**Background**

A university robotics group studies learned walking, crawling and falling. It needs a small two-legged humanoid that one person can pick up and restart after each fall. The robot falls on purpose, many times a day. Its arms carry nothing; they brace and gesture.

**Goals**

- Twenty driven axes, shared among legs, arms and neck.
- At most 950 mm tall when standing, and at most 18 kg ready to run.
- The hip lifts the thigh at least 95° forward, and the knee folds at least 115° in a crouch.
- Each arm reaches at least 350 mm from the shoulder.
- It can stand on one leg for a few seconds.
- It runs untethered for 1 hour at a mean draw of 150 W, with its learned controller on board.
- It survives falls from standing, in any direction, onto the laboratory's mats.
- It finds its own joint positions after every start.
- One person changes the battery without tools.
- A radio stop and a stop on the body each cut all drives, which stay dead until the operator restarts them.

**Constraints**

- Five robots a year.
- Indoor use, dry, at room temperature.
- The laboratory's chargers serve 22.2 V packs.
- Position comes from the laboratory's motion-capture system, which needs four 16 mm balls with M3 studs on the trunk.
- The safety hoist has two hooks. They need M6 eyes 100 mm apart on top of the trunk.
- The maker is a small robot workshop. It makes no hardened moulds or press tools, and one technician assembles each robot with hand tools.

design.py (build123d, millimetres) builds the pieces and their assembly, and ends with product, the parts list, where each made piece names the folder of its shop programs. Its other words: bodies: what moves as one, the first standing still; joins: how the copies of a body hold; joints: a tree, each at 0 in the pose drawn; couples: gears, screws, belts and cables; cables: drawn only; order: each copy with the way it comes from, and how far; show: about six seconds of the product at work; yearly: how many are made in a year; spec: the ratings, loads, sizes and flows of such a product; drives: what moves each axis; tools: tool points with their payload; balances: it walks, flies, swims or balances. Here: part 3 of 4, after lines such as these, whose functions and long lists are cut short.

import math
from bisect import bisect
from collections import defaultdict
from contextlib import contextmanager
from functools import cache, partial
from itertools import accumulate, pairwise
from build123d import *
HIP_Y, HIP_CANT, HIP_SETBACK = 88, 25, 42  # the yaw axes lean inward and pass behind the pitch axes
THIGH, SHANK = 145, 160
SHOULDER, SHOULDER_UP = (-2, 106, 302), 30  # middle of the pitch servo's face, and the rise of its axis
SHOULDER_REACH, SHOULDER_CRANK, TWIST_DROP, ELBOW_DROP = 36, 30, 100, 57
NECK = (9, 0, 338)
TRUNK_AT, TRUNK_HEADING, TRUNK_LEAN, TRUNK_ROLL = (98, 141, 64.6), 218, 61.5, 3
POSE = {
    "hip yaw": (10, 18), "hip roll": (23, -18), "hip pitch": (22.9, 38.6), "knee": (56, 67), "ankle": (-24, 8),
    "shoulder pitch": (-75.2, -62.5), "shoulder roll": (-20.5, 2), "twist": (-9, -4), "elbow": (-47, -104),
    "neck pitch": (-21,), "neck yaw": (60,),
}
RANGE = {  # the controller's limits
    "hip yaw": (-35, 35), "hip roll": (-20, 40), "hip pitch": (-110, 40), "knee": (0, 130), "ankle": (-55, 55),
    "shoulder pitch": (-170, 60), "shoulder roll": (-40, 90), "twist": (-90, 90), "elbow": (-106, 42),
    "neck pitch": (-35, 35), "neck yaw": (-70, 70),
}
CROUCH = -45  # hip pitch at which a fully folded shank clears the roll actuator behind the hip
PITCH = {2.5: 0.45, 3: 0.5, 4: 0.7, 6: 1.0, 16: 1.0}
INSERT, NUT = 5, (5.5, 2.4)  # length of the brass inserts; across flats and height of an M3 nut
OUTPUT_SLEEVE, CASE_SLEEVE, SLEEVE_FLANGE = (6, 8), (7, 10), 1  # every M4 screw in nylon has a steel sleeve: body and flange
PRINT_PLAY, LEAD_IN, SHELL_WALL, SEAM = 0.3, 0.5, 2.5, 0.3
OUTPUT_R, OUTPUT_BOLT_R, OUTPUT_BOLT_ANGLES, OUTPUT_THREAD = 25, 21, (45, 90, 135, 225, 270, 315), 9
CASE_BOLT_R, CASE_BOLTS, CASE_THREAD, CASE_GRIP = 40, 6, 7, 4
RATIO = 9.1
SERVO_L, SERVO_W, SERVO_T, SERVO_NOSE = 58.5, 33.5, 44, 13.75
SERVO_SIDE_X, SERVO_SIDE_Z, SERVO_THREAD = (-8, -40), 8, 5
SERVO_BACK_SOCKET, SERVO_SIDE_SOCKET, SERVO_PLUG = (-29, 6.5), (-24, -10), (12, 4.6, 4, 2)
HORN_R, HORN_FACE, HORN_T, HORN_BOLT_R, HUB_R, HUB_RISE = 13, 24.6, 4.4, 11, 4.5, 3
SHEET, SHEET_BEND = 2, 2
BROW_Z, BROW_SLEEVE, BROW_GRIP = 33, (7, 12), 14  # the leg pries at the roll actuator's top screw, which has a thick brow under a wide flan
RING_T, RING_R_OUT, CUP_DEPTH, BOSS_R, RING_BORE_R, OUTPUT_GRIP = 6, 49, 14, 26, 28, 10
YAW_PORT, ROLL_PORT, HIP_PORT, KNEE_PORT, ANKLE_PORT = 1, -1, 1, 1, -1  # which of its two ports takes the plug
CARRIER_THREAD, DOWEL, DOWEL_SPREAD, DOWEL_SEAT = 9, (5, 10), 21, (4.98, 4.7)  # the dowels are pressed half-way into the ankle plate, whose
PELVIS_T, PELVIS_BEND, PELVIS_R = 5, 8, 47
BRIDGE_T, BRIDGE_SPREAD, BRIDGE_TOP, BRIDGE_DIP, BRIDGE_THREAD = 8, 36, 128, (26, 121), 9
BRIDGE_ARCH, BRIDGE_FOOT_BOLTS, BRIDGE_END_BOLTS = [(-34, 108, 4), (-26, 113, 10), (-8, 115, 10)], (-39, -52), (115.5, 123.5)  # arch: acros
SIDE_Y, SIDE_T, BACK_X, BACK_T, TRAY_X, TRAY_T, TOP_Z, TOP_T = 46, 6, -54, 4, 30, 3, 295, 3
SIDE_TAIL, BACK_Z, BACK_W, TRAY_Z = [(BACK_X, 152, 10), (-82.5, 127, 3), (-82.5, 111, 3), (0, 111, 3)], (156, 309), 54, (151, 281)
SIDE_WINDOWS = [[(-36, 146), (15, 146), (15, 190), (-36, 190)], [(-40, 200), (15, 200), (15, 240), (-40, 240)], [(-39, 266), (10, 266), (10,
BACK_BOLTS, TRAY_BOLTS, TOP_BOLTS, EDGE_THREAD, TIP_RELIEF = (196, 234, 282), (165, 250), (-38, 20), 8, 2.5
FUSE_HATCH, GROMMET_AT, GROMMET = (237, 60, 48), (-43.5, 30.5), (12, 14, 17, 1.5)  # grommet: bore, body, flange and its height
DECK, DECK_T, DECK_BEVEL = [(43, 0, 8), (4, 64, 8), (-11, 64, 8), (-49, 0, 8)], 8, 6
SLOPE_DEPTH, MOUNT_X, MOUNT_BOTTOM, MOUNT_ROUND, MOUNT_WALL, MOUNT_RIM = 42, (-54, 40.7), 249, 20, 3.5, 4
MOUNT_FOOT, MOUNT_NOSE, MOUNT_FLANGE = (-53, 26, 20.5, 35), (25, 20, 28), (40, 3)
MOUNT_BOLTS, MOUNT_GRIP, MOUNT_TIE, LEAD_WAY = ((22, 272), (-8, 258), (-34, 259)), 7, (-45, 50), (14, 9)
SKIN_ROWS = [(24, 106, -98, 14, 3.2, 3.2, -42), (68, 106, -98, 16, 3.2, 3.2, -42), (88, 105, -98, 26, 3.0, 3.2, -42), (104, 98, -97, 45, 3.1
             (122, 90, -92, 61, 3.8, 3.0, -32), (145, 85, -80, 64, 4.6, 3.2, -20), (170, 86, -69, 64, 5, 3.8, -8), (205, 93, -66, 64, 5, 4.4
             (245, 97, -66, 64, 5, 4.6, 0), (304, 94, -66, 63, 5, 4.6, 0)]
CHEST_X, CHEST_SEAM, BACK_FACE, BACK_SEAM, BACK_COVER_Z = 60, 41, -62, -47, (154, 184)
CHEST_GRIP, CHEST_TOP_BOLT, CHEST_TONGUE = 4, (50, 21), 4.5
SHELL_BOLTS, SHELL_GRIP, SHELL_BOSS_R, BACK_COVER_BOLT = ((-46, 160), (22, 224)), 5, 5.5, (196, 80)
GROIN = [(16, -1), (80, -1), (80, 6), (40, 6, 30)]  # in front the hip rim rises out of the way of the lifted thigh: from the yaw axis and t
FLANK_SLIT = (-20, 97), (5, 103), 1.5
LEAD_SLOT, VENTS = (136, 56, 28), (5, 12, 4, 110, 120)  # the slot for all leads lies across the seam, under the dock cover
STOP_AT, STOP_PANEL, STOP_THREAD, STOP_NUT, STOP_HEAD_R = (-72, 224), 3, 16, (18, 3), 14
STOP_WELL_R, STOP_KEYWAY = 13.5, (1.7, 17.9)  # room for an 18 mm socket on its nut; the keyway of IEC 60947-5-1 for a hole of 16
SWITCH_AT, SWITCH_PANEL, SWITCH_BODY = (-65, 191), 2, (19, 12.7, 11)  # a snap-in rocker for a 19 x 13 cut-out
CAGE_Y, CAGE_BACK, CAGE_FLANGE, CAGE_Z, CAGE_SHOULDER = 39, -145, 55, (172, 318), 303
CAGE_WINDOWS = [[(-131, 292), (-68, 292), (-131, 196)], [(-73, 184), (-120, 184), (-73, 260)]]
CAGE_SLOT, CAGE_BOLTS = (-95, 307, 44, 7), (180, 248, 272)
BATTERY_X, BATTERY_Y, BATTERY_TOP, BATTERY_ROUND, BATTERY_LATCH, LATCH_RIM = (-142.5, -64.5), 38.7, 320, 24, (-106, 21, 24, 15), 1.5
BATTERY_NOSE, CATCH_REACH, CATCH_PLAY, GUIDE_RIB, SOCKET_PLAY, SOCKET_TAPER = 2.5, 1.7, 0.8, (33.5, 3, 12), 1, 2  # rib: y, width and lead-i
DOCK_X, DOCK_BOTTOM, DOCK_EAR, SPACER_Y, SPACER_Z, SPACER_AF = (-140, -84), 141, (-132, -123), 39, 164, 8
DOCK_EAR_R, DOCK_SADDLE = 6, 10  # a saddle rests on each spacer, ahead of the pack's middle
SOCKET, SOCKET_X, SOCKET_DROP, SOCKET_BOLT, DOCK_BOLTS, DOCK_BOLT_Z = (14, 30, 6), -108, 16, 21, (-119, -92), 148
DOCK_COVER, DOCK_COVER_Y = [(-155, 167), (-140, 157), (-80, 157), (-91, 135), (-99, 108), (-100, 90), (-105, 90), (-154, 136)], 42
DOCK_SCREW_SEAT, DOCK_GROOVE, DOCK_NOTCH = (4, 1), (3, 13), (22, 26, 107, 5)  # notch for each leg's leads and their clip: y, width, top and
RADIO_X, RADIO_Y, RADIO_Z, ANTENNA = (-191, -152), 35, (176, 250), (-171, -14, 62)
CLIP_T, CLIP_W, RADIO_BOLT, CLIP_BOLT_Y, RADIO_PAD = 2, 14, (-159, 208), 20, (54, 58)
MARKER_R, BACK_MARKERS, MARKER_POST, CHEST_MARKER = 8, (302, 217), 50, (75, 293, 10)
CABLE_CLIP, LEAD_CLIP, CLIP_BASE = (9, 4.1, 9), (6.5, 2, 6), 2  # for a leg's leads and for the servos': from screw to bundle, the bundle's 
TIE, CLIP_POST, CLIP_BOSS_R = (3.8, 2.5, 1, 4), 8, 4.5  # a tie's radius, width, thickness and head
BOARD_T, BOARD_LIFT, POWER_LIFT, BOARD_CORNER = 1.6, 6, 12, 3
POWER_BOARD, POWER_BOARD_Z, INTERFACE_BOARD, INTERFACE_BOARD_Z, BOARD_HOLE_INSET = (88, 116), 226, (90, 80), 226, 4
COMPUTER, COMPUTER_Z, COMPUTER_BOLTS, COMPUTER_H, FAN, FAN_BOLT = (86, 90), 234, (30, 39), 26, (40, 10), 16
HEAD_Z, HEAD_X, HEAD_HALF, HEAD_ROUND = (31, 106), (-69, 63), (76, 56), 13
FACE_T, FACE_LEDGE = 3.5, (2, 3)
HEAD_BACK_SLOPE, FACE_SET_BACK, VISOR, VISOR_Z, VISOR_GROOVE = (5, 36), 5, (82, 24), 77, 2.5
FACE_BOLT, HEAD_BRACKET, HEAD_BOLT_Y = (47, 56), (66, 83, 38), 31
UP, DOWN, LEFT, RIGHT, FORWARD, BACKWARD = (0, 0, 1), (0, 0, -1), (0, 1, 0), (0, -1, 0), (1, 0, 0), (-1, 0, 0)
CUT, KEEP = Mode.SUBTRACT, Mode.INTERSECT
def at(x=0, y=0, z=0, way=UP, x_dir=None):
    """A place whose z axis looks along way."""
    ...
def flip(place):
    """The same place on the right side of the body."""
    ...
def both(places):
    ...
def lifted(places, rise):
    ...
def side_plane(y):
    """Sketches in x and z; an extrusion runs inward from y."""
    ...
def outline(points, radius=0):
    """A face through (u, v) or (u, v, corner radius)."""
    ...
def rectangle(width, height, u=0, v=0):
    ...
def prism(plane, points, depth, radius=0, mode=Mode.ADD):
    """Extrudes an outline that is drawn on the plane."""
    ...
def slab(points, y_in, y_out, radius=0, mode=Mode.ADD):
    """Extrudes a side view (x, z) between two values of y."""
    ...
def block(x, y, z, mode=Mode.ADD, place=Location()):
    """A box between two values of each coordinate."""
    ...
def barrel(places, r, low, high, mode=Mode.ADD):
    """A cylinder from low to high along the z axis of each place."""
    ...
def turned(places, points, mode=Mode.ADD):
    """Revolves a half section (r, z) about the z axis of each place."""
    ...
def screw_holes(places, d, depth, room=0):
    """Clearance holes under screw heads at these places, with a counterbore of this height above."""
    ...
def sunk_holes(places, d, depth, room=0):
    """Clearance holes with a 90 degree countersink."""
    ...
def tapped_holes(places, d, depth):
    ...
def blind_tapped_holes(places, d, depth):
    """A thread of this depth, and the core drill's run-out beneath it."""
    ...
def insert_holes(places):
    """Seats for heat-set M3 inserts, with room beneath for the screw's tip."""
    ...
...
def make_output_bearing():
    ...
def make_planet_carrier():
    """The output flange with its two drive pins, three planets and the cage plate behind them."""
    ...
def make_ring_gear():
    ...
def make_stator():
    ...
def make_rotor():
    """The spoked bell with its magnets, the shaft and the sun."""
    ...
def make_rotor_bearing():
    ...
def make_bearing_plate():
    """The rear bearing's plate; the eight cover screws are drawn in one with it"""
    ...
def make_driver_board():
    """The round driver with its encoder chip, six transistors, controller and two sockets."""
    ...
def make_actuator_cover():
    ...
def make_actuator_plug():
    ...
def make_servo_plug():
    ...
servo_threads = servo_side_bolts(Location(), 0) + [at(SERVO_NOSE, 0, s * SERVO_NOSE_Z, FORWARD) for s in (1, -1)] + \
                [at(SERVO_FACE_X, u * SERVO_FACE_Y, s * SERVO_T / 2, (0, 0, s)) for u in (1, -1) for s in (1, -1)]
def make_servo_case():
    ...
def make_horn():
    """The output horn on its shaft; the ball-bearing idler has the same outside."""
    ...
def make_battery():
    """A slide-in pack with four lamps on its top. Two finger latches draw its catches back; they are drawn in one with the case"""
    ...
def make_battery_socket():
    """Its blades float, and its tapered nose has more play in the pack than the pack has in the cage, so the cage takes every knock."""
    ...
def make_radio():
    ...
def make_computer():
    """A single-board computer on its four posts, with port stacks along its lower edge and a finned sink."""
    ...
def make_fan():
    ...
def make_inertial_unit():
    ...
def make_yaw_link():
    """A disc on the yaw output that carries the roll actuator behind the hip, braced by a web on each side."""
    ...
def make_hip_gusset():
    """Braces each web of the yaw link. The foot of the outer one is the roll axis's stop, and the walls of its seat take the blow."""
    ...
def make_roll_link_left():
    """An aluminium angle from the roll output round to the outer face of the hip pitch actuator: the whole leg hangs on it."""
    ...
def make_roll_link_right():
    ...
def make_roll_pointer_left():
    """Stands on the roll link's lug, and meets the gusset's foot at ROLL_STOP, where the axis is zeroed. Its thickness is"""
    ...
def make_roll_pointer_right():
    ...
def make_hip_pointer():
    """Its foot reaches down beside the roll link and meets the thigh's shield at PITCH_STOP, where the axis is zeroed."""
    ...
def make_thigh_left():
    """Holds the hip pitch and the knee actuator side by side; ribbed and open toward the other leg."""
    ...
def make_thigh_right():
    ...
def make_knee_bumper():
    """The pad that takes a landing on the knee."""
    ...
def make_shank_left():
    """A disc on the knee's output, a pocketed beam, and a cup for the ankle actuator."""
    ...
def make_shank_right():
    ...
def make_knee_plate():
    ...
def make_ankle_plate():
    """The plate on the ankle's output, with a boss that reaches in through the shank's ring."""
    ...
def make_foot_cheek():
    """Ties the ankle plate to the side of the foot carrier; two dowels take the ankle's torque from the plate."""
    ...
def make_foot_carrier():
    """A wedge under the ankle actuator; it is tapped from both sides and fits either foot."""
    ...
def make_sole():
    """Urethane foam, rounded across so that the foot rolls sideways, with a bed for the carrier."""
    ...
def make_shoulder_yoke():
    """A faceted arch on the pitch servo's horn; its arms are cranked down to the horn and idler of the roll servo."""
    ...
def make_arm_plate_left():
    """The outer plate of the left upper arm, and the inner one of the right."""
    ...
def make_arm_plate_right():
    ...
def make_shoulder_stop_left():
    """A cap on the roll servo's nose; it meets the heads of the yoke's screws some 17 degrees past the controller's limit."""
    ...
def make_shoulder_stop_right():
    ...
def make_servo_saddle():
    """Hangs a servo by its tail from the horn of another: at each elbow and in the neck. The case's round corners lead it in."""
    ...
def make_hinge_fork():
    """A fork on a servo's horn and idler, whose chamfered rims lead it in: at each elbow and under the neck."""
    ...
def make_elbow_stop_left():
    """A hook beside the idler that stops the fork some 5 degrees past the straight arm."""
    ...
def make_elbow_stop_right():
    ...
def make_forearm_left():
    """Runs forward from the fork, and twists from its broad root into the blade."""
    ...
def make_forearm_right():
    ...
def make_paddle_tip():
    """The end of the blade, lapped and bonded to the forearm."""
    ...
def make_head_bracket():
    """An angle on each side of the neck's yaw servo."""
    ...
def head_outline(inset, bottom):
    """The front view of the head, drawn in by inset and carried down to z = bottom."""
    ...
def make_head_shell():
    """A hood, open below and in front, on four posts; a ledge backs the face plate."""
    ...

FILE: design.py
def make_face_plate():
    """Set back in the hood, with an oblong groove for a visor."""
    front = HEAD_X[1] - FACE_SET_BACK
    with BuildPart() as face:
        prism(Plane.YZ.offset(front), head_outline(SHELL_WALL + PRINT_PLAY, HEAD_Z[0]), -FACE_T)
        with BuildSketch(Plane.YZ.offset(front)):
            with Locations((0, VISOR_Z)):
                RectangleRounded(*VISOR, 3)
                RectangleRounded(VISOR[0] - 2 * VISOR_GROOVE, VISOR[1] - 2 * VISOR_GROOVE, 1, mode=CUT)
        extrude(amount=-1.5, mode=CUT)
        tabs = lifted(face_bolts, -SHELL_WALL)
        for tab in tabs:
            block((-5, front - FACE_BOLT[0] - FACE_T), (-5, 5), (-9, 0), place=Plane(tab.position, FORWARD, Plane(tab).z_dir).location)
        insert_holes(tabs)
    return face.part


# ======== Trunk frame

def pelvis_point(across, height):
    """A point (y, z) of the trunk, from the yaw axis."""
    p = (PELVIS * Pos(0, across, height)).position
    return p.Y, p.Z


PELVIS_KEEL = pelvis_point(0, PELVIS_FLOOR)[1] - pelvis_point(0, PELVIS_FLOOR)[0] * math.tan(math.radians(HIP_CANT))
PELVIS_TIP = pelvis_point(PELVIS_R, PELVIS_FLOOR)
PELVIS_PATH = [(-PELVIS_TIP[0], PELVIS_TIP[1]), (0, PELVIS_KEEL), PELVIS_TIP]
pelvis_sunk = both([PELVIS * p for p in yaw_case_bolts] + pelvis_bolts)
pelvis_plain = both([PELVIS * p for p in yaw_posts])


def make_pelvis_plate():
    """A shallow vee with a yaw actuator on each wing."""
    with BuildPart() as plate:
        prism(Plane.YZ.offset(-HIP_SETBACK - PELVIS_R), bent_strip(PELVIS_PATH, PELVIS_T, PELVIS_BEND), 2 * PELVIS_R)
        for wing, s in ((PELVIS, 1), (flip(PELVIS), -1)):
            with BuildSketch(Plane(wing).offset(PELVIS_FLOOR - 1)):
                with Locations((0, s * PELVIS_R)):
                    Rectangle(3 * PELVIS_R, 2 * PELVIS_R)
                Circle(PELVIS_R, mode=CUT)
                Circle(RING_BORE_R)
            extrude(amount=PELVIS_T + 2, mode=CUT)
        sunk_holes(pelvis_sunk, 4, PELVIS_T)
        screw_holes(pelvis_plain, 4, PELVIS_T)
    return plate.part


bridge_threads = [bridge_seats[0].inverse() * p for p in both(lifted(pelvis_bolts[:2], -PELVIS_T) + lifted(bridge_bolts[:2], -SIDE_T))]

def make_pelvis_bridge():
    """One of two bulkheads that stand in the pelvis plate's vee, arch over the yaw actuators and carry the side plates."""
    floor, cant, (dip_y, dip_z) = PELVIS_FLOOR + PELVIS_T, math.radians(HIP_CANT), BRIDGE_DIP
    arch = [(*pelvis_point(across, height), r) for across, height, r in BRIDGE_ARCH]
    half = [(4, PELVIS_KEEL + PELVIS_T / math.cos(cant) + 4 * math.tan(cant), 0), (*pelvis_point(BRIDGE_ARCH[0][0], floor), 0), *arch,
            (SIDE_Y, arch[-1][1] + (SIDE_Y - arch[-1][0]) * math.tan(cant), 0), (SIDE_Y, BRIDGE_TOP, 1), (dip_y + 4, BRIDGE_TOP, 2), (dip_y, dip_z, 4)]
    with BuildPart() as bridge:
        prism(Plane.YZ.offset(-BRIDGE_T / 2), half + [(-y, z, r) for y, z, r in half[::-1]], BRIDGE_T)
        blind_tapped_holes(bridge_threads, 4, BRIDGE_THREAD)
    return bridge.part


side_face_threads = [Pos(0, -SIDE_MID) * p for p in lifted(mount_bolts, -MOUNT_GRIP) + lifted(shell_bolts, -SHELL_GRIP) + [FRAME_CLIP_SEAT * at(0, 0, -SIDE_T, DOWN)]]
side_edge_threads = [Pos(0, -SIDE_MID) * p for p in lifted(back_bolts, -BACK_T) + lifted(tray_bolts, -TRAY_T) + lifted(top_bolts, -TOP_T)]
side_foot_holes = [Pos(0, -SIDE_MID) * p for p in bridge_bolts]


def make_frame_side():
    with BuildPart() as side:
        with BuildSketch(side_plane(SIDE_T / 2)):
            add(outline([*SIDE_TAIL, (TRAY_X, TRAY_Z[0] - 3, 3), (TRAY_X, TOP_Z, 1), (BACK_X, TOP_Z, 1)]))
            add([outline(window, 5) for window in SIDE_WINDOWS], mode=CUT)
            with Locations([(BACK_X, place.position.Z) for place in cage_bolts + marker_seats]):  # room for the tips of the cage's screws
                Circle(TIP_RELIEF, mode=CUT)
        extrude(amount=SIDE_T)
        screw_holes(side_foot_holes, 4, SIDE_T)
        tapped_holes(side_face_threads, 3, SIDE_T)
        blind_tapped_holes(side_edge_threads, 3, EDGE_THREAD)
    return side.part


back_threads = lifted(both(cage_bolts + marker_seats), BACK_FACE - SHEET - BACK_OUT) + [p * at(0, 0, -BACK_T, DOWN) for p in power_posts]
back_spacer_threads = both(spacer_seats)


def make_back_plate():
    with BuildPart() as plate:
        with BuildSketch(Plane.YZ.offset(BACK_OUT)):
            with Locations((0, sum(BACK_Z) / 2)):
                RectangleRounded(2 * BACK_W, BACK_Z[1] - BACK_Z[0], 4)
            with Locations((0, FUSE_HATCH[0])):
                RectangleRounded(*FUSE_HATCH[1:], 5, mode=CUT)
        extrude(amount=BACK_T)
        sunk_holes(both(back_bolts), 3, BACK_T)
        tapped_holes(back_threads, 3, BACK_T)
        tapped_holes(back_spacer_threads, 4, BACK_T)
    return plate.part


tray_threads = interface_posts + [IMU_SEAT * p * at(0, 0, -3 - TRAY_T, DOWN) for p in imu_bolts]


def make_tray():
    """Closes the frame in front; the computer and the inertial unit hang behind it, the interface board before it."""
    with BuildPart() as tray:
        with BuildSketch(Plane.YZ.offset(TRAY_X)):
            with Locations((0, sum(TRAY_Z) / 2)):
                RectangleRounded(2 * SIDE_OUT + 3, TRAY_Z[1] - TRAY_Z[0], 4)
            with Locations((0, COMPUTER_Z)):
                RectangleRounded(56, 48, 5, mode=CUT)
        extrude(amount=TRAY_T)
        screw_holes(both(tray_bolts) + computer_bolts, 3, TRAY_T)
        tapped_holes(tray_threads, 3, TRAY_T)
    return tray.part


top_threads, deck_threads = lifted(both(deck_bolts), -DECK_T), lifted(neck_bolts, -SHEET)


def chest_tongue(place, play):
    """A tongue of the top plate, in a notch of the chest cover."""
    (x, y, _), r = place.position, CHEST_TONGUE + play
    return [(CHEST_SEAM - 1, y - r), (x + r, y - r, r), (x + r, y + r, r), (CHEST_SEAM - 1, y + r)]


def make_top_plate():
    with BuildPart() as plate:
        with BuildSketch(Plane.XY.offset(TOP_Z)):
            add(outline([(BACK_X, -SIDE_OUT - 1.5), (CHEST_SEAM, -SIDE_OUT - 1.5), (CHEST_SEAM, SIDE_OUT + 1.5), (BACK_X, SIDE_OUT + 1.5)], 2))
            add([outline(chest_tongue(p, 0)) for p in chest_top_bolts])
            with Locations(GROMMET_AT):
                Circle(GROMMET[1] / 2, mode=CUT)
        extrude(amount=TOP_T)
        sunk_holes(both(top_bolts), 3, TOP_T)
        screw_holes(chest_top_bolts, 3, TOP_T)
        tapped_holes(top_threads, 3, TOP_T)
    return plate.part


DECK_PLAN = DECK + [(x, -y, r) for x, y, r in DECK[-2:0:-1]]


def make_deck():
    """The bevelled diamond that carries the neck and the two lifting eyes."""
    with BuildPart() as deck:
        prism(Plane.XY.offset(TOP_OUT), DECK_PLAN, DECK_T)
        chamfer(deck.faces().sort_by(Axis.Z)[-1].edges(), DECK_BEVEL)
        sunk_holes(both(deck_bolts), 3, DECK_T)
        tapped_holes(eye_seats, 6, DECK_T)
        tapped_holes(deck_threads, 3, DECK_T)
    return deck.part


# ======== Trunk skin

def mount_plug(play, mode=Mode.ADD):
    """The block by which the shoulder mount passes through the skin to the frame."""
    (back, front), low = MOUNT_X, MOUNT_BOTTOM - play
    slab([(back - play, low, MOUNT_ROUND), (front + play, low), (front + play, 340), (back - play, 340)], SIDE_OUT * (not play), 130, mode=mode)


@cache
def make_shoulder_mount_left():
    """A pedestal on the shoulder's slope with a socket for the pitch servo, and a flange that lies on the top plate."""
    nose, tail, side, rim = SERVO_NOSE, SERVO_NOSE - SERVO_L, SERVO_W / 2, SERVO_T / 2 - MOUNT_RIM
    socket = lambda long, wide: rectangle(SERVO_L + 2 * long, SERVO_W + 2 * wide, (nose + tail) / 2)
    (back, front, above, below), (drop, nose_above, nose_below), (flange_y, flange_t) = MOUNT_FOOT, MOUNT_NOSE, MOUNT_FLANGE
    foot = [(back - SHOULDER[0], -above, 3), (front - SHOULDER[0], -above, 3), (front - SHOULDER[0], below, 3), (back - SHOULDER[0], below, MOUNT_ROUND - 2)]
    with BuildPart() as mount:
        mount_plug(0)
        split(bisect_by=SLOPE.offset(0.5), keep=Keep.BOTTOM)
        split(bisect_by=Plane.XY.offset(TOP_OUT + flange_t), keep=Keep.BOTTOM)
        loft([SLOPE * outline(foot), Plane(SHOULDER_SEAT).offset(rim) * outline(socket(MOUNT_WALL, MOUNT_WALL), 3)], ruled=True)
        prism(SLOPE, [(nose, -nose_above), (MOUNT_X[1] - SHOULDER[0], -nose_above), (MOUNT_X[1] - SHOULDER[0], nose_below), (nose, nose_below)], SLOPE_DEPTH - drop, 2)
        block((-80, 80), (0, SIDE_OUT + 2), (TOP_Z - 0.5, TOP_OUT), CUT)
        block((TRAY_X - 0.5, 80), (0, SIDE_OUT + 2), (200, TOP_OUT), CUT)
        prism(Plane.XY.offset(TOP_OUT), [(MOUNT_X[0] + 2, flange_y, 16), (MOUNT_X[1], flange_y, 12), (MOUNT_X[1], SIDE_OUT + 5), (MOUNT_X[0] + 2, SIDE_OUT + 5)], flange_t)
        prism(Plane.XY.offset(TOP_OUT - 0.3), [(x * 1.02, y * 1.01, r) for x, y, r in DECK_PLAN], 50, mode=CUT)
        with BuildPart(mode=CUT):
            prism(Plane(SHOULDER_SEAT).offset(-SERVO_T / 2), socket(PRINT_PLAY, PRINT_PLAY), SERVO_T)
            turned(lifted(mount_servo_bolts, -MOUNT_WALL), [(0, 0), (3, 0), (5, 2 * PRINT_PLAY), (0, 2 * PRINT_PLAY)], CUT)  # pads that the screws draw against
        screw_holes(mount_servo_bolts, 2.5, MOUNT_WALL, room=40)
        screw_holes(mount_bolts, 3, MOUNT_GRIP, room=70)
        barrel(MOUNT_CLIP_SEAT, CLIP_BOSS_R, -INSERT - 2, 0)
        insert_holes([CHEST_MARKER_SEAT, MOUNT_CLIP_SEAT])
        barrel(Pos(*MOUNT_TIE, TOP_OUT), 1.5, 0, 20, CUT)
        # The servo goes in with its plug on. Ways wide enough for the plugs lead from there into the trunk, and out behind its tail
        (long, wide), inlet, past = LEAD_WAY, back_socket(SHOULDER_SEAT, -1), tail - SERVO_BACK_SOCKET[0]
        prism(Plane(inlet).offset(-1), rectangle(long, wide), 26, 2, CUT)
        block((past - long, 0), (-wide / 2, wide / 2), (0, wide + 2), CUT, inlet)
        block((past - long, past), (-wide / 2, wide / 2), (-long - 2, 0), CUT, inlet)
    return mount.part


def make_shoulder_mount_right():
    return mirrored(make_shoulder_mount_left())


@cache
def trunk_body(wall):
    """The trunk from the canted hip rims to the shoulders; with a wall, the room inside it."""
    rows = []
    for k, (z, half, back, front, before, behind, mid) in enumerate(SKIN_ROWS):
        a, b = SKIN_ROWS[max(k - 1, 0)], SKIN_ROWS[min(k + 1, len(SKIN_ROWS) - 1)]
        side, rear, fore = (wall * math.hypot(1, (b[i] - a[i]) / (b[0] - a[0])) for i in (1, 2, 3))
        rows.append((z, side - half, half - side, back + rear, front - fore, before, behind, mid))
    with BuildPart() as body:
        add(lofted(rows, 20, Plane(x_dir=UP, origin=(0, 0, 0), z_dir=FORWARD)))
        split(bisect_by=Plane.YZ.offset(CHEST_X - wall), keep=Keep.BOTTOM)
        split(bisect_by=Plane.XY.offset(TOP_OUT - wall), keep=Keep.BOTTOM)
        for slope in both([SLOPE.location]):
            split(bisect_by=Plane(slope).offset(-wall), keep=Keep.BOTTOM)
    return body.part


def skin_lugs(places, half, low, high):
    """Lugs that run outward from each screw to the skin; they are left standing in the trunk's room."""
    for place in places:
        x, y, z = place.position
        way = Plane(place).z_dir.X
        prism(Plane.YZ.offset(x + way * low), [(math.copysign(abs(y) - half, y), z - half, half), (math.copysign(130, y), z - half), (math.copysign(130, y), z + half),
                                               (math.copysign(abs(y) - half, y), z + half, half)], way * (high - low), mode=CUT)


BACK_ZONE = [(-SIDE_OUT - 8, BACK_COVER_Z[0]), (SIDE_OUT + 8, BACK_COVER_Z[0]), (90, BACK_COVER_Z[1]), (110, BACK_COVER_Z[1]), (110, 320), (-110, 320), (-110, BACK_COVER_Z[1]), (-90, BACK_COVER_Z[1])]


@cache
def make_side_shell_left():
    """One flank of the trunk, and its half of the pelvis."""
    with BuildPart() as shell:
        add(trunk_body(0))
        with BuildPart(mode=CUT):
            add(trunk_body(SHELL_WALL))
            barrel(shell_bolts, SHELL_BOSS_R, -SHELL_GRIP, 60, CUT)
            skin_lugs(lifted(chest_bolts + back_cover_bolts, -CHEST_GRIP), 5.5, -9, 2)
        split(bisect_by=side_plane(SEAM / 2), keep=Keep.BOTTOM)
        split(bisect_by=Plane(PELVIS).offset(PELVIS_FLOOR))
        prism(Plane(PELVIS * Pos(0, 0, PELVIS_FLOOR) * side_plane(HIP_Y).location), GROIN, 2 * HIP_Y, mode=CUT)
        split(bisect_by=Plane.YZ.offset(CHEST_SEAM), keep=Keep.BOTTOM)
        with BuildPart(mode=CUT):
            prism(Plane.YZ.offset(BACK_SEAM), BACK_ZONE, -60)
            barrel(shell_bolts, SHELL_BOSS_R, -SHELL_GRIP, 60, CUT)
        mount_plug(PRINT_PLAY, CUT)
        screw_holes(shell_bolts, 3, SHELL_GRIP, room=60)
        prism(Plane(PELVIS_CLIP_SEAT), rectangle(CABLE_CLIP[0] + 2 * CLIP_BOSS_R, 2 * CLIP_BOSS_R, CABLE_CLIP[0] / 2), -INSERT - 4, 2)
        insert_holes(lifted(chest_bolts + back_cover_bolts, -CHEST_GRIP) + [PELVIS_CLIP_SEAT])
        prism(Plane.YZ.offset(-70), rectangle(*LEAD_SLOT[1:], 0, LEAD_SLOT[0]), -40, 6, CUT)
        with BuildSketch(side_plane(120)):
            SlotCenterPoint((Vector(FLANK_SLIT[0]) + Vector(FLANK_SLIT[1])) / 2, FLANK_SLIT[1], FLANK_SLIT[2])
        extrude(amount=40, mode=CUT)
    return shell.part


def make_side_shell_right():
    return mirrored(make_side_shell_left())


def make_chest_cover():
    """A flat shield with bevelled flanks and vents on its underside."""
    count, pitch, width, low, high = VENTS
    with BuildPart() as cover:
        add(trunk_body(0))
        with BuildPart(mode=CUT):
            add(trunk_body(SHELL_WALL))
            skin_lugs(both(chest_bolts), 5.5, -CHEST_GRIP - 2, 20)
            for place in chest_top_bolts:
                block((-7, 20), (-7, 7), (-TOP_T - INSERT - 4, 0), CUT, Pos(place.position))
        split(bisect_by=Plane.YZ.offset(CHEST_SEAM))
        screw_holes(both(chest_bolts), 3, CHEST_GRIP, room=20)
        for place in chest_top_bolts:
            prism(Plane.XY.offset(TOP_Z), chest_tongue(place, PRINT_PLAY), TOP_T, mode=CUT)
        insert_holes(lifted(chest_top_bolts, -TOP_T))
        for k in range(count):
            y = (k - (count - 1) / 2) * pitch
            prism(Plane.YZ.offset(CHEST_SEAM + 4), rectangle(width, high - low, y, (low + high) / 2), 30, width / 2, CUT)
    return cover.part


def make_back_cover():
    """Lies on the back plate, under the cage, and wraps round to the side shells. Two ribs guide the pack; with the pack out, the fuses are changed through its hatch."""
    (rib_y, rib_w, ramp), crest, (length, width, _) = GUIDE_RIB, BATTERY_X[1] + PRINT_PLAY, SWITCH_BODY
    with BuildPart() as cover:
        add(trunk_body(0))
        split(bisect_by=Plane.YZ.offset(BACK_FACE))
        with BuildPart(mode=CUT):
            add(trunk_body(SHELL_WALL))
            split(bisect_by=Plane.YZ.offset(BACK_OUT))
            skin_lugs(both(back_cover_bolts), 5.5, -CHEST_GRIP - 2, 20)
        prism(Plane.YZ.offset(BACK_SEAM), [(y, z + SEAM) for y, z in BACK_ZONE], BACK_FACE - BACK_SEAM, mode=KEEP)
        barrel(STOP_SEAT, STOP_WELL_R + SHELL_WALL, BACK_FACE - BACK_SEAM, 0)  # flats for the stop button and the main switch
        barrel(STOP_SEAT, STOP_WELL_R, BACK_FACE - BACK_SEAM, -STOP_PANEL, CUT)
        barrel(STOP_SEAT, (STOP_THREAD + PRINT_PLAY) / 2, -STOP_PANEL, 0, CUT)
        prism(Plane(STOP_SEAT), rectangle(2 * (STOP_KEYWAY[1] - STOP_THREAD), STOP_KEYWAY[0] + 0.1, STOP_THREAD / 2), -STOP_PANEL, mode=CUT)
        prism(Plane(SWITCH_SEAT), rectangle(length + 8, width + 6), -6, 2)
        prism(Plane(SWITCH_SEAT).offset(-SWITCH_PANEL), rectangle(length + 4, width + 2), -10, mode=CUT)
        prism(Plane(SWITCH_SEAT), rectangle(length + PRINT_PLAY, width + PRINT_PLAY), -SWITCH_PANEL, mode=CUT)
        block((BACK_FACE, BACK_OUT), (-BACK_W - 1, BACK_W + 1), (TOP_Z - 6, BACK_Z[1]))
        block((BACK_OUT, 0), (-BACK_W - 0.5, BACK_W + 0.5), (140, 320), CUT)
        slab([(MOUNT_X[0] - PRINT_PLAY, MOUNT_BOTTOM - PRINT_PLAY, MOUNT_ROUND), (0, MOUNT_BOTTOM - PRINT_PLAY), (0, 340), (MOUNT_X[0] - PRINT_PLAY, 340)], -130, 130, mode=CUT)
        for y in (rib_y, -rib_y):
            slab([(BACK_FACE, CAGE_Z[0] + 2), (crest, CAGE_Z[0] + 2), (crest, BACK_Z[1] - ramp), (BACK_FACE, BACK_Z[1])], y - rib_w / 2, y + rib_w / 2)
        prism(Plane.YZ.offset(BACK_FACE), rectangle(*FUSE_HATCH[1:], 0, FUSE_HATCH[0]), BACK_OUT - BACK_FACE, 5, CUT)
        screw_holes(both(back_cover_bolts), 3, CHEST_GRIP, room=20)
        screw_holes(lifted(both(cage_bolts + marker_seats), -SHEET), 3, 5)
        barrel(both(spacer_seats), 0.6 * SPACER_AF + PRINT_PLAY, -1, BACK_OUT - BACK_FACE, CUT)  # the spacers stand on the plate itself
    return cover.part


# ======== Battery cage

CAGE_PATH = [(BACK_FACE, -CAGE_FLANGE), (BACK_FACE, -CAGE_Y), (CAGE_BACK + SHEET, -CAGE_Y), (CAGE_BACK + SHEET, CAGE_Y), (BACK_FACE, CAGE_Y), (BACK_FACE, CAGE_FLANGE)]


def make_battery_cage():
    """A hat section with two triangular windows and a latch slot in each side."""
    (low, top), (x, z, length, width) = CAGE_Z, CAGE_SLOT
    with BuildPart() as cage:
        prism(Plane.XY.offset(low), bent_strip(CAGE_PATH, SHEET, SHEET_BEND), top - low)
        crown = [(CAGE_BACK - 1, low - 1), (0, low - 1), (0, BACK_Z[1]), (BACK_FACE - 6, BACK_Z[1]), (BACK_FACE - 6, top, 2), (CAGE_BACK + 19, top, 20),
                 (CAGE_BACK + 6, CAGE_SHOULDER), (CAGE_BACK - 1, CAGE_SHOULDER)]
        slab(crown, -CAGE_FLANGE, CAGE_FLANGE, mode=KEEP)
        for window in CAGE_WINDOWS:
            slab(window, -CAGE_FLANGE, CAGE_FLANGE, 5, CUT)
        slab(rectangle(length, width, x, z), -CAGE_FLANGE, CAGE_FLANGE, width / 2, CUT)
        screw_holes(both(cage_bolts + marker_seats), 3, SHEET)
        sunk_holes(clip_bolts, 3, SHEET)
    return cage.part


CLIP_PATH = [(RADIO_BOLT[0] - 4.5, RADIO_Y), (CAGE_BACK - CLIP_T, RADIO_Y), (CAGE_BACK - CLIP_T, -RADIO_Y), (RADIO_BOLT[0] - 4.5, -RADIO_Y)]


def make_radio_clip():
    with BuildPart() as clip:
        prism(Plane.XY.offset(RADIO_BOLT[1] - CLIP_W / 2), bent_strip(CLIP_PATH, CLIP_T, CLIP_T), CLIP_W)
        screw_holes(clip_nuts + radio_bolts, 3, CLIP_T)
    return clip.part


def make_radio_pad():
    """Fills the gap behind the receiver, so that a backward fall bears on the cage and not on the clip"""
    with BuildPart() as pad:
        prism(Plane.YZ.offset(CAGE_BACK), rectangle(*RADIO_PAD, 0, sum(RADIO_Z) / 2), RADIO_X[1] - CAGE_BACK, 4)
        prism(Plane.YZ.offset(CAGE_BACK), rectangle(2 * RADIO_Y, CLIP_W + PRINT_PLAY, 0, RADIO_BOLT[1]), -CLIP_T - PRINT_PLAY, mode=CUT)
        barrel(clip_nuts, 0.6 * NUT[0] + PRINT_PLAY, 0, 10, CUT)
    return pad.part


def make_battery_dock():
    """The shelf that the battery stands on; it holds the socket. Its ears are screwed to the ends of two spacers and its saddles lie on them, with the pack's weight between."""
    side, top = DOCK_COVER_Y - SHELL_WALL, CAGE_Z[0]
    with BuildPart() as dock:
        slab([(DOCK_X[0], top), (DOCK_X[0], DOCK_BOTTOM + 12), (DOCK_X[0] + 9, DOCK_BOTTOM), (DOCK_X[1], DOCK_BOTTOM), (DOCK_X[1], top)], 6 - SPACER_Y, SPACER_Y - 6)
        block((DOCK_X[0] + 16, DOCK_X[1] - 2), (-side, side), (DOCK_BOTTOM, DOCK_BOLT_Z + 7))
        block(DOCK_EAR, (-SPACER_Y - DOCK_EAR_R, SPACER_Y + DOCK_EAR_R), (SPACER_Z - DOCK_EAR_R, top - 0.5))
        block((DOCK_X[1] - DOCK_SADDLE, DOCK_X[1]), (-DOCK_COVER_Y, DOCK_COVER_Y), (SPACER_Z, top - 0.5))
        barrel(both(spacer_seats), SPACER_AF / math.sqrt(3), 0, BACK_OUT - DOCK_EAR[1], CUT)  # round, over the corners of the hexagon
        block((SOCKET_X - SOCKET[0] / 2 - 0.2, SOCKET_X + SOCKET[0] / 2 + 0.2), (-SOCKET[1] / 2 - 0.2, SOCKET[1] / 2 + 0.2), (DOCK_BOTTOM, top), CUT)
        block((SOCKET_X - 5.3, SOCKET_X + 5.3), (-SOCKET_BOLT - 4.3, SOCKET_BOLT + 4.3), (top - 6, top), CUT)
        block((DOCK_X[0], DOCK_X[1]), (-SOCKET[1] / 2, SOCKET[1] / 2), (DOCK_BOTTOM, top - 10), CUT)
        sleeve_holes(both(dock_ear_bolts), OUTPUT_SLEEVE, OUTPUT_GRIP, room=10)
        insert_holes(lifted(socket_bolts, -3) + dock_cover_inserts)
    return dock.part


def dock_wedge(inset):
    corners = [Vector(DOCK_COVER[1][0] + 6, DOCK_COVER_Y, DOCK_COVER[1][1]), Vector(DOCK_COVER[5][0] - 2, DOCK_COVER_Y, DOCK_COVER[5][1] + 6), Vector(DOCK_COVER[7][0], DOCK_COVER_Y - 14, DOCK_COVER[7][1] + 10)]
    facet = Plane(corners[0], z_dir=(corners[1] - corners[0]).cross(corners[2] - corners[0]))
    with BuildPart() as wedge:
        if inset:
            slab([(DOCK_COVER[0][0] + inset, 180), (-70, 180), (-70, 94), (DOCK_COVER[6][0] + 1, 94), (DOCK_COVER[7][0] + inset, DOCK_COVER[7][1] + 1.2)], inset - DOCK_COVER_Y, DOCK_COVER_Y - inset)
        else:
            slab(DOCK_COVER, -DOCK_COVER_Y, DOCK_COVER_Y)
        for plane in both([facet.location]):
            split(bisect_by=Plane(plane).offset(-inset), keep=Keep.BOTTOM)
    return wedge.part


def make_dock_cover():
    """A faceted scoop over the socket and its leads; the legs' leads leave through two open notches at its tip."""
    notch_y, notch_w, notch_top, notch_r = DOCK_NOTCH
    with BuildPart() as cover:
        add(dock_wedge(0))
        add(dock_wedge(SHELL_WALL), mode=CUT)
        for s in (1, -1):
            block((-160, -70), (s * (SPACER_Y - 7), s * 50), (DOCK_COVER[1][1], 180), CUT)
            prism(Plane.YZ.offset(DOCK_X[0]), rectangle(notch_w, 2 * notch_top, s * notch_y), DOCK_X[1] - DOCK_X[0], notch_r, CUT)
            groove = rectangle(DOCK_BOLTS[1] - DOCK_BOLTS[0] - DOCK_GROOVE[1], DOCK_GROOVE[0], sum(DOCK_BOLTS) / 2, DOCK_BOLT_Z + 2)
            slab(groove, s * DOCK_COVER_Y - 1, s * DOCK_COVER_Y + 1, DOCK_GROOVE[0] / 2, CUT)
        screw_holes(dock_cover_bolts, 3, SHELL_WALL)
        barrel(dock_cover_bolts, DOCK_SCREW_SEAT[0], 0, DOCK_SCREW_SEAT[1], CUT)
        barrel(at(DOCK_COVER[0][0], 0, DOCK_COVER[0][1] - 2, FORWARD), 6, -2, 6, CUT)  # way for the radio's lead
    return cover.part


def make_board(size):
    with BuildPart() as board:
        with BuildSketch():
            RectangleRounded(*size, BOARD_CORNER)
            with Locations(*board_holes(size)):
                Circle(1.6, mode=CUT)
        extrude(amount=BOARD_T)
    return board.part


def make_power_board():
    return make_board(POWER_BOARD)


def make_interface_board():
    return make_board(INTERFACE_BOARD)


# ======== The list of pieces

BLACK, DARK, BRIGHT, ANODISED = "#26262a plastic", "#35353b plastic", "aluminium", "#17181d anodised"
ACTUATOR = "Unitree A1 actuator 24 V 34 N m, planetary reducer 9.1:1 with driver and encoder"
SERVO = "Dynamixel XH540-V150-R servo 24 V 4.8 N m with idler"
PLATE, BENT = "aluminium 6061-T6", "aluminium 5052-H32"
pieces, shapes = {}, {}


def made(name, make, material, finish):
    pieces[name], shapes[name] = {"folder": name.lower().replace(" ", "_"), "material": material, "finish": finish}, make


def bought(name, make, what, **facts):
    pieces[name], shapes[name] = {"bought": what, **facts}, make


def threads(places, d, depth, male=False):
    return [{"male": male, "d": d, "pitch": PITCH[d], "from": tuple(p.position), "to": tuple((p * Pos(0, 0, -depth)).position)} for p in places]


def bought_spacer(name, d, across_flats, length, stud, grams, finish):
    bought(name, lambda: make_spacer(d, across_flats, length, stud), f"hexagon spacer M{d} x {length}, male-female", finish=finish, grams=grams,
           threads=threads([Location()], d, stud, True) + threads([Pos(0, 0, length)], d, min(2 * d, length - 1)))


def screw(standard, d, length, finish="blackened steel"):
    name = {"ISO4762": "Cap", "ISO7380": "Button", "ISO10642": "Countersunk"}[standard] + f" screw M{d}x{length}"
    bought(name, lambda: make_screw(standard, d, length), f"{standard} M{d}x{length}", finish=finish)
    return name


def plastic_screw(standard, d, length, finish):
    name, sunk = f"Thread-forming screw {d}x{length}", standard == "ISO10642"
    thread = {"male": True, "d": d, "pitch": -round(0.45 * d, 1), "from": (0, 0, -0.62 * d * sunk), "to": (0, 0, -length)}
    bought(name, lambda: make_screw(standard, d, length), f"{'countersunk' if sunk else 'pan head'} thread-forming screw for plastics {d} x {length}", finish=finish, material="steel", threads=[thread])
    return name

for name, make, material, finish in (
        ("Pelvis plate", make_pelvis_plate, BENT, ANODISED), ("Pelvis bridge", make_pelvis_bridge, PLATE, BRIGHT), ("Frame side", make_frame_side, PLATE, BRIGHT),
        ("Back plate", make_back_plate, PLATE, ANODISED), ("Tray", make_tray, PLATE, BRIGHT), ("Top plate", make_top_plate, PLATE, ANODISED), ("Deck", make_deck, PLATE, ANODISED),
        ("Side shell left", make_side_shell_left, "PA12", DARK), ("Side shell right", make_side_shell_right, "PA12", DARK), ("Chest cover", make_chest_cover, "PA12", DARK),
        ("Back cover", make_back_cover, "PA12", DARK), ("Shoulder mount left", make_shoulder_mount_left, "PA12", "#5d6068 plastic"),
        ("Shoulder mount right", make_shoulder_mount_right, "PA12", "#5d6068 plastic"), ("Battery cage", make_battery_cage, BENT, "#2c2c32 anodised"),
        ("Radio clip", make_radio_clip, BENT, ANODISED), ("Battery dock", make_battery_dock, "PA12", BLACK), ("Dock cover", make_dock_cover, "PA12", DARK),
        ("Power board", make_power_board, "FR4", "green plastic"), ("Interface board", make_interface_board, "FR4", "green plastic"),
        ("Head shell", make_head_shell, "PA12", BLACK), ("Face plate", make_face_plate, "PA12", BLACK), ("Head bracket", make_head_bracket, BENT, ANODISED),
        ("Shoulder yoke", make_shoulder_yoke, PLATE, ANODISED), ("Arm plate left", make_arm_plate_left, PLATE, ANODISED), ("Arm plate right", make_arm_plate_right, PLATE, ANODISED),
        ("Shoulder stop left", make_shoulder_stop_left, "PA12", DARK), ("Shoulder stop right", make_shoulder_stop_right, "PA12", DARK),
        ("Servo saddle", make_servo_saddle, BENT, ANODISED), ("Hinge fork", make_hinge_fork, BENT, ANODISED),
        ("Elbow stop left", make_elbow_stop_left, PLATE, ANODISED), ("Elbow stop right", make_elbow_stop_right, PLATE, ANODISED),
        ("Forearm left", make_forearm_left, "PA12", BLACK), ("Forearm right", make_forearm_right, "PA12", BLACK), ("Paddle tip", make_paddle_tip, "PA12", BLACK),
        ("Yaw link", make_yaw_link, "PA12", DARK), ("Hip gusset", make_hip_gusset, PLATE, ANODISED),
        ("Roll link left", make_roll_link_left, PLATE, ANODISED), ("Roll link right", make_roll_link_right, PLATE, ANODISED),
        ("Roll pointer left", make_roll_pointer_left, PLATE, ANODISED), ("Roll pointer right", make_roll_pointer_right, PLATE, ANODISED),
        ("Hip pointer", make_hip_pointer, PLATE, "#55555a anodised"),
        ("Thigh left", make_thigh_left, "PA12", BLACK), ("Thigh right", make_thigh_right, "PA12", BLACK), ("Knee bumper", make_knee_bumper, "PA12", BLACK),
        ("Shank left", make_shank_left, "PA12", BLACK), ("Shank right", make_shank_right, "PA12", BLACK), ("Knee plate", make_knee_plate, PLATE, BRIGHT),
        ("Ankle plate", make_ankle_plate, PLATE, BRIGHT), ("Foot cheek", make_foot_cheek, PLATE, BRIGHT), ("Foot carrier", make_foot_carrier, PLATE, BRIGHT),
        ("Sole", make_sole, "foam", "#b3aa8c plastic"), ("Radio pad", make_radio_pad, "PA12", BLACK)):
    made(name, make, material, finish)

bought("Actuator housing", make_actuator_housing, ACTUATOR, finish=ANODISED, material="aluminium", grams=125, threads=threads(case_bolts(Location(), 0), 4, CASE_THREAD))
bought("Actuator output bearing", make_output_bearing, ACTUATOR, finish="steel", grams=75)
bought("Actuator ring gear", make_ring_gear, ACTUATOR, finish="steel", grams=35)
bought("Actuator stator", make_stator, ACTUATOR, finish="copper", grams=135)
bought("Actuator rotor bearing", make_rotor_bearing, ACTUATOR, finish="steel", grams=6)
bought("Actuator bearing plate", make_bearing_plate, ACTUATOR, finish=BRIGHT, grams=24)
bought("Actuator driver board", make_driver_board, ACTUATOR, finish="#141c30 plastic", grams=20)
bought("Actuator cover", make_actuator_cover, ACTUATOR, finish=BLACK, grams=25)
bought("Actuator planet carrier", make_planet_carrier, ACTUATOR, finish="steel", material="steel", grams=90, threads=threads(output_bolts(Location(), 0), 4, OUTPUT_THREAD))
bought("Actuator rotor", make_rotor, ACTUATOR, finish="steel", grams=70)
bought("Servo case", make_servo_case, SERVO, finish=ANODISED, material="aluminium", grams=155, threads=threads(servo_threads, 2.5, SERVO_THREAD))
for name in ("Servo horn", "Servo idler"):
    bought(name, make_horn, SERVO, finish=BRIGHT, material="aluminium", grams=10, threads=threads(horn_bolts(Pos(0, 0, HORN_FACE)), 2.5, HORN_T))
bought("Actuator plug", make_actuator_plug, "keyed plug XT30 2+2 for power and RS-485", finish=BLACK, material="PA6", grams=2)
bought("Servo plug", make_servo_plug, "keyed plug JST EH, four poles", finish=BLACK, material="PA6", grams=0.3)
bought("Battery", make_battery, "lithium-ion battery pack 6S 22.2 V 200 Wh 80 A, 160 A for a second, with protection board, fuse and thermistor", finish="#a9abb0 plastic", material="ABS", grams=1350)
bought("Battery socket", make_battery_socket, "floating blade battery connector 80 A, 160 A for a second", finish=BLACK, material="PA6", grams=18)
bought("Radio stop receiver", make_radio, "radio emergency stop receiver 12 V 1 W with two relay contacts and stub antenna", finish=BLACK, material="aluminium", grams=160,
       threads=threads(lifted(radio_bolts, -CLIP_T), 3, 6))
bought("Computer", make_computer, "single-board computer 12 V 12 W with heat sink", finish=BRIGHT, material="aluminium", grams=230,
       threads=threads([at(u * COMPUTER_BOLTS[0], v * COMPUTER_BOLTS[1], 0, DOWN) for u in (1, -1) for v in (1, -1)], 3, BOARD_LIFT) + threads(lifted(fan_bolts, COMPUTER_H - FAN[1]), 3, 7))
bought("Fan", make_fan, "fan 40 x 10, 12 V 1 W", finish=BLACK, material="PBT-GF30", grams=14)
bought("Inertial unit", make_inertial_unit, "inertial measurement unit 5 V 0.5 W", finish="#a02020 paint", material="aluminium", grams=18)
bought("Marker", make_marker, "motion-capture marker ball 16 with M3 stud", finish="#b4b4b8 plastic", grams=3, threads=threads([Location()], 3, 4, True))
bought("Lifting eye", make_lifting_eye, "stainless eye bolt M6", finish="chrome", material="stainless steel", grams=18, threads=threads([Location()], 6, DECK_T - 0.5, True))
bought("Cable clip", partial(make_clip, CABLE_CLIP), "nylon screw mount with cable tie 2.5", finish=BLACK, material="PA6", grams=1)
bought("Lead clip", partial(make_clip, LEAD_CLIP), "miniature nylon screw mount with cable tie 2.5", finish=BLACK, material="PA6", grams=0.3)
bought("Grommet", make_grommet, "nylon snap bushing, bore 12, for a hole of 14 in 3 mm", finish=BLACK, material="PA6", grams=1)
bought("Cable tie", make_cable_tie, "nylon cable tie 2.5", finish=BLACK, material="PA6", grams=0.2)
bought("Stop button", make_stop_button, "emergency stop button 16 mm, latching, two break contacts 24 V 1 A", finish="#c8281e plastic", material="PC", grams=18,
       threads=threads([Location()], STOP_THREAD, 12, True))
bought("Stop button nut", make_stop_button_nut, "panel nut M16 x 1", finish="brass", material="brass", grams=2, threads=threads([Pos(0, 0, STOP_NUT[1])], STOP_THREAD, STOP_NUT[1]))
bought("Main switch", make_main_switch, "snap-in rocker switch 24 V 6 A", finish=BLACK, material="PA6", grams=4)
for name, size, length, grams in (("Screw sleeve", OUTPUT_SLEEVE, OUTPUT_GRIP, 1.2), ("Knee sleeve", OUTPUT_SLEEVE, KNEE_GRIP, 1.4), ("Case sleeve", CASE_SLEEVE, CASE_GRIP, 1),
                                  ("Brow sleeve", BROW_SLEEVE, BROW_GRIP, 3)):
    bought(name, partial(make_sleeve, size, length), f"flanged compression limiter for M4, knurled, {size[0]} x {length}", finish="blackened steel", material="steel", grams=grams)
bought("Dowel", make_dowel, f"ISO2338 {DOWEL[0]}x{DOWEL[1]}")
bought("Nut M3", make_nut, "ISO4032 M3")
bought_spacer("Board spacer", 3, 5, BOARD_LIFT, 3, 1, "brass")
bought_spacer("Power board spacer", 3, 5, POWER_LIFT, 4, 2, "brass")
bought_spacer("Clip post", 2.5, 5, CLIP_POST, 4, 1, "blackened steel")
bought_spacer("Dock spacer", 4, SPACER_AF, BACK_OUT - DOCK_EAR[1], 8, 27, "stainless steel")
bought_spacer("Chest marker post", 3, 5, CHEST_MARKER[2], 6, 1, "blackened steel")
bought_spacer("Back marker post", 3, 5.5, MARKER_POST, 10, 10, "stainless steel")
bought("Insert M3", make_insert, f"INSERT M3x{INSERT}")


# ======== Putting it together

TRUNK = Pos(TRUNK_AT) * Rot(0, 0, TRUNK_HEADING) * Rot(0, TRUNK_LEAN, 0) * Rot(0, 0, TRUNK_ROLL)
places, bodies = defaultdict(list), {"trunk": []}
joins, joints, drives, couples, cables, order = [], [], [], [], [], []
benches = [order]


class Link:
    """A body, with its frame on the left side of the trunk."""

    def __init__(self, body, frame=Location(), side=""):
        self.body, self.frame, self.side = body, frame, side
        bodies.setdefault(body, [])

    def place(self, local=Location()):
        return TRUNK * (flip(self.frame * local) if self.side == "right" else self.frame * local)

    def point(self, *xyz):
        return self.place(Pos(*xyz)).position

    def way(self, xyz):
        return (self.point(*xyz) - self.point(0, 0, 0)).normalized()

    def handed(self, piece):
        return f"{piece} {self.side}"


def axis_of(place):
    return Plane(place).z_dir


def stand(piece, link, local=Location()):
    places[piece].append(link.place(local))
    bodies[link.body].append(name := f"{piece}-{len(places[piece])}")
    return name


def step(names, link=None, way=None, travel=40, path=None):
    """One step of the order: it comes along way, or along the moves of path, both in the link's frame."""
    move = {"path": [tuple(link.point(*v) - link.point(0, 0, 0)) for v in path]} if path else {"from": tuple(link.way(way)), "travel": travel} if way else {}
    benches[-1].append({"put": names, **move})


def put(piece, link, local=Location(), way=None, travel=40, path=None):
    step([name := stand(piece, link, local)], link, way, travel, path)
    return name


def drive_in(piece, link, seats, travel=25):
    """Screws, inserts and studs go in along their own axes; those that are parallel, in one step."""
    rows = defaultdict(list)
    for seat in seats:
        rows[tuple(round(v, 5) + 0 for v in axis_of(seat))].append(stand(piece, link, seat))
    for way, names in rows.items():
        step(names, link, way, travel)
    return [name for names in rows.values() for name in names]


def set_inserts(host, link, seats):
    joins.extend([name, host, "press"] for name in drive_in("Insert M3", link, seats, INSERT + 2))


def set_sleeves(piece, host, link, seats):
    joins.extend([name, host, "press"] for name in drive_in(piece, link, seats))


def fit_clips(piece, screw, link, seats):
    drive_in(piece, link, seats, 10)
    drive_in(screw, link, lifted(seats, CLIP_BASE), 15)


@contextmanager
def aside(name, link, way=None, travel=60, path=None):
    """What is built on the bench first, and then fitted as a whole."""
    benches.append([])
    yield
    steps = benches.pop()
    benches[-1].append({"group": name, "steps": steps})
    step(["@" + name], link, way, travel, path)


def hinge(joint, parent, body, offset, axis, rest=0, **conditions):
    """Adds a joint at offset in the parent's frame, and gives the link that it moves."""
    side, angle = parent.side, POSE[joint][parent.side == "right"]
    frame = parent.frame * offset
    child = Link(f"{side} {body}".strip(), frame * Rot(*(v * (angle - rest) for v in axis)), side)
    child.joint, child.parent, child.axis = f"{side} {joint}".strip(), parent, child.way(axis) * (-1 if side == "right" else 1)
    joints.append({"name": child.joint, "type": "hinge", "on": parent.body, "moves": child.body, "at": tuple(child.point(0, 0, 0)), "axis": tuple(child.axis),
                   "range": [limit - angle for limit in RANGE[joint]], **conditions})
    return child


def plug_in(piece, host, link, socket):
    joins.append([*drive_in(piece, link, [socket], 8), host, "press"])


def actuator(link, holder, seat, driven, output, socket, **move):
    """The unit that turns link: its case on holder, its output on driven, its rotor on a hinge of its own."""
    rotor = Link(link.joint + " rotor", holder.frame, holder.side)
    fixed = [stand("Actuator " + part, holder, seat) for part in ("housing", "output bearing", "ring gear", "stator", "rotor bearing", "bearing plate", "driver board", "cover")]
    carrier, bell = stand("Actuator planet carrier", driven, output), stand("Actuator rotor", rotor, seat)
    step([*fixed, carrier, bell], holder, **move)
    joints.append({"name": rotor.body, "type": "hinge", "on": holder.body, "moves": rotor.body, "at": tuple(holder.place(seat).position), "axis": tuple(link.axis * (-1 if holder is link else 1))})
    couples.append({"follows": rotor.body, "drive": link.joint, "ratio": RATIO, "between": [bell, carrier], "unit": True})
    drives.append({"joint": link.joint, "by": [fixed[0], carrier], "rated": 12, "peak": 34, "speed": 1146, "brake": False})  # the rated torque is an estimate
    plug_in("Actuator plug", fixed[6], holder, port(seat, socket))


def servo(link, holder, seat, driven, output, socket, k=-1, idler=False, **move):
    names = [stand("Servo case", holder, seat), stand("Servo horn", driven, output)]
    if idler:
        names.append(stand("Servo idler", driven, output * Rot(180, 0, 0)))
    step(names, holder, **move)
    drives.append({"joint": link.joint, "by": names[:2], "rated": 1.6, "peak": 4.8, "speed": 360, "brake": False})  # rated at a third of the peak, an estimate
    plug_in("Servo plug", names[0], holder, socket(seat, k))


# Every screw that ends in metal takes medium thread locker.
M25_CAP, M25_BUTTON, M25_YOKE, M25_SUNK = screw("ISO4762", 2.5, 6), screw("ISO7380", 2.5, 6), screw("ISO7380", 2.5, 8), screw("ISO10642", 2.5, 6)
M3_SHORT, M3_BUTTON, M3_LONG, M3_CAP = screw("ISO7380", 3, 6), screw("ISO7380", 3, 8), screw("ISO7380", 3, 10), screw("ISO4762", 3, 8, "stainless steel")
M3_SUNK, M3_SUNK_LONG, POINTER_SCREW = screw("ISO10642", 3, 8), screw("ISO10642", 3, 10), screw("ISO10642", 3, 16)
CASE_SCREW, OUTPUT_SCREW, PLATE_SCREW, PLUG_SCREW = screw("ISO7380", 4, 10), screw("ISO4762", 4, 16), screw("ISO7380", 4, 20), plastic_screw("ISO10642", 2, 6, "stainless steel")

trunk = Link("trunk")
flanks = {side: Link("trunk", Location(), side) for side in ("left", "right")}
pelvis = {side: Link("trunk", PELVIS, side) for side in flanks}
legs, arms = {}, {}
for side, flank in flanks.items():
    yaw = hinge("hip yaw", flank, "hip yaw link", PELVIS, UP)
    roll = hinge("hip roll", yaw, "hip roll link", Pos(HIP_SETBACK, 0, 0), FORWARD, HIP_CANT)
    thigh = hinge("hip pitch", roll, "thigh", Location(), LEFT)
    shank = hinge("knee", thigh, "shank", Pos(0, 0, -THIGH), LEFT, after={thigh.joint: CROUCH - POSE["hip pitch"][side == "right"]}, lifted=True)
    legs[side] = yaw, roll, thigh, shank, hinge("ankle", shank, "foot", Pos(0, 0, -SHANK), LEFT)
    yoke = hinge("shoulder pitch", flank, "shoulder", SHOULDER_AXIS, LEFT)
    upper = hinge("shoulder roll", yoke, "upper arm", Pos(YOKE_END.position), FORWARD)
    elbow = hinge("twist", upper, "elbow link", Pos(0, 0, -TWIST_DROP - SERVO_T / 2), UP)
    arms[side] = yoke, upper, elbow, hinge("elbow", elbow, "forearm", Pos(0, 0, -ELBOW_DROP), LEFT)
neck = hinge("neck pitch", trunk, "neck", Pos(NECK), LEFT)
head = hinge("neck yaw", neck, "head", Location(), UP)


def build_frame():
    put("Pelvis plate", trunk)
    for side, wing in pelvis.items():
        yaw = legs[side][0]
        actuator(yaw, wing, YAW_SEAT, yaw, YAW_SEAT, YAW_PORT, path=[(0, 0, 5.5), (0, 100, 0)])
        drive_in(screw("ISO10642", 4, 10), wing, yaw_case_bolts)
        step([stand("Case sleeve", wing, p * Rot(180, 0, 0)) for p in yaw_posts], wing, DOWN)
        drive_in(screw("ISO4762", 4, 14), wing, lifted(yaw_posts, CASE_GRIP))
    for seat, way in zip(bridge_seats, (FORWARD, BACKWARD)):
        put("Pelvis bridge", trunk, seat, way)
    drive_in(screw("ISO10642", 4, 12), trunk, both(pelvis_bolts))
    for flank in flanks.values():
        put("Frame side", flank, Pos(0, SIDE_MID, 0), UP)
        drive_in(screw("ISO7380", 4, 14), flank, bridge_bolts)
    fit_clips("Lead clip", M3_SHORT, trunk, [FRAME_CLIP_SEAT])
    with aside("back plate", trunk, BACKWARD):
        put("Back plate", trunk)
        drive_in("Power board spacer", trunk, power_posts)
        put("Power board", trunk, POWER_SEAT, FORWARD)
        drive_in(M3_SHORT, trunk, lifted(power_posts, POWER_LIFT + BOARD_T))
    drive_in(M3_SUNK_LONG, trunk, both(back_bolts))
    with aside("top plate", trunk, UP):
        plate = put("Top plate", trunk)
        joins.append([put("Grommet", trunk, Pos(*GROMMET_AT, TOP_Z), UP), plate, "snap"])
    drive_in(M3_SUNK_LONG, trunk, both(top_bolts))
    put("Deck", trunk, way=UP)
    drive_in(screw("ISO10642", 3, 12), trunk, both(deck_bolts))


def build_skin():
    for side, flank in flanks.items():
        with aside(side + " side shell", flank, LEFT, 120):
            shell = put(flank.handed("Side shell"), flank)
            set_inserts(shell, flank, lifted(chest_bolts + back_cover_bolts, -CHEST_GRIP) + [PELVIS_CLIP_SEAT])
            fit_clips("Cable clip", M3_SHORT, flank, [PELVIS_CLIP_SEAT])
        drive_in(screw("ISO4762", 3, 10), flank, shell_bolts, 50)
        with aside(side + " shoulder mount", flank, LEFT, 80):
            set_inserts(put(flank.handed("Shoulder mount"), flank), flank, [CHEST_MARKER_SEAT, MOUNT_CLIP_SEAT])
            fit_clips("Lead clip", M3_SHORT, flank, [MOUNT_CLIP_SEAT])
            yoke = arms[side][0]
            with aside(side + " shoulder servo", flank, tuple(axis_of(SHOULDER_SEAT)), 50):
                servo(yoke, flank, SHOULDER_SEAT, yoke, SHOULDER_HORN, back_socket)
            drive_in(screw("ISO4762", 2.5, 8), flank, mount_servo_bolts)
        drive_in(screw("ISO4762", 3, 12), flank, mount_bolts, 60)
    with aside("back cover", trunk, BACKWARD):
        cover = put("Back cover", trunk)
        put("Stop button", trunk, STOP_SEAT, BACKWARD)
        drive_in("Stop button nut", trunk, [STOP_SEAT * at(0, 0, -STOP_PANEL, DOWN, FORWARD)], 30)
        joins.append([put("Main switch", trunk, SWITCH_SEAT, BACKWARD), cover, "snap"])
    drive_in(M3_CAP, trunk, both(back_cover_bolts))


def close_front():
    """Until now the trunk is open in front, and every lead is plugged into the power board from there; the neck's is laid through its grommet.
    The computer's and the fan's come last, with the tray held a hand's breadth away; they fold up under the fan as it goes in."""
    with aside("tray", trunk, FORWARD, 100):
        put("Tray", trunk)
        put("Computer", trunk, COMPUTER_SEAT, BACKWARD)
        drive_in(M3_BUTTON, trunk, computer_bolts)
        put("Fan", trunk, COMPUTER_SEAT * Pos(0, 0, COMPUTER_H), BACKWARD)
        drive_in(screw("ISO7380", 3, 16), trunk, [COMPUTER_SEAT * Pos(0, 0, COMPUTER_H) * p for p in fan_bolts])
        put("Inertial unit", trunk, IMU_SEAT, BACKWARD)
        drive_in(M3_SHORT, trunk, [IMU_SEAT * p for p in imu_bolts])
        drive_in("Board spacer", trunk, interface_posts)
        put("Interface board", trunk, INTERFACE_SEAT, FORWARD)
        drive_in(M3_SHORT, trunk, lifted(interface_posts, BOARD_LIFT + BOARD_T))
    drive_in(M3_LONG, trunk, both(tray_bolts))
    with aside("chest cover", trunk, FORWARD):
        set_inserts(put("Chest cover", trunk), trunk, lifted(chest_top_bolts, -TOP_T))
    drive_in(M3_CAP, trunk, both(chest_bolts) + chest_top_bolts)
    drive_in("Chest marker post", trunk, both([CHEST_MARKER_SEAT]))
    drive_in("Marker", trunk, lifted(both([CHEST_MARKER_SEAT]), CHEST_MARKER[2]))


def build_back():
    drive_in("Dock spacer", trunk, both(spacer_seats))
    with aside("battery dock", trunk, BACKWARD):
        dock = put("Battery dock", trunk)
        set_inserts(dock, trunk, lifted(socket_bolts, -3) + dock_cover_inserts)
        set_sleeves("Screw sleeve", dock, trunk, both(dock_ear_bolts))
        put("Battery socket", trunk, way=UP)
        drive_in(M3_BUTTON, trunk, socket_bolts)
    drive_in(OUTPUT_SCREW, trunk, both(dock_ear_bolts))
    with aside("battery cage", trunk, BACKWARD):
        put("Battery cage", trunk)
        put("Radio clip", trunk, way=BACKWARD)
        drive_in(M3_SUNK, trunk, clip_bolts)
        drive_in("Nut M3", trunk, clip_nuts)
    drive_in(screw("ISO4762", 3, 10), trunk, both(cage_bolts) + [flip(p) for p in marker_seats])
    drive_in("Back marker post", trunk, marker_seats)
    drive_in("Marker", trunk, lifted(marker_seats, MARKER_POST))
    put("Dock cover", trunk, way=BACKWARD, travel=80)
    drive_in(M3_BUTTON, trunk, dock_cover_bolts)
    put("Radio pad", trunk, way=BACKWARD)
    put("Radio stop receiver", trunk, way=BACKWARD)
    drive_in(screw("ISO4762", 3, 6, "stainless steel"), trunk, radio_bolts)
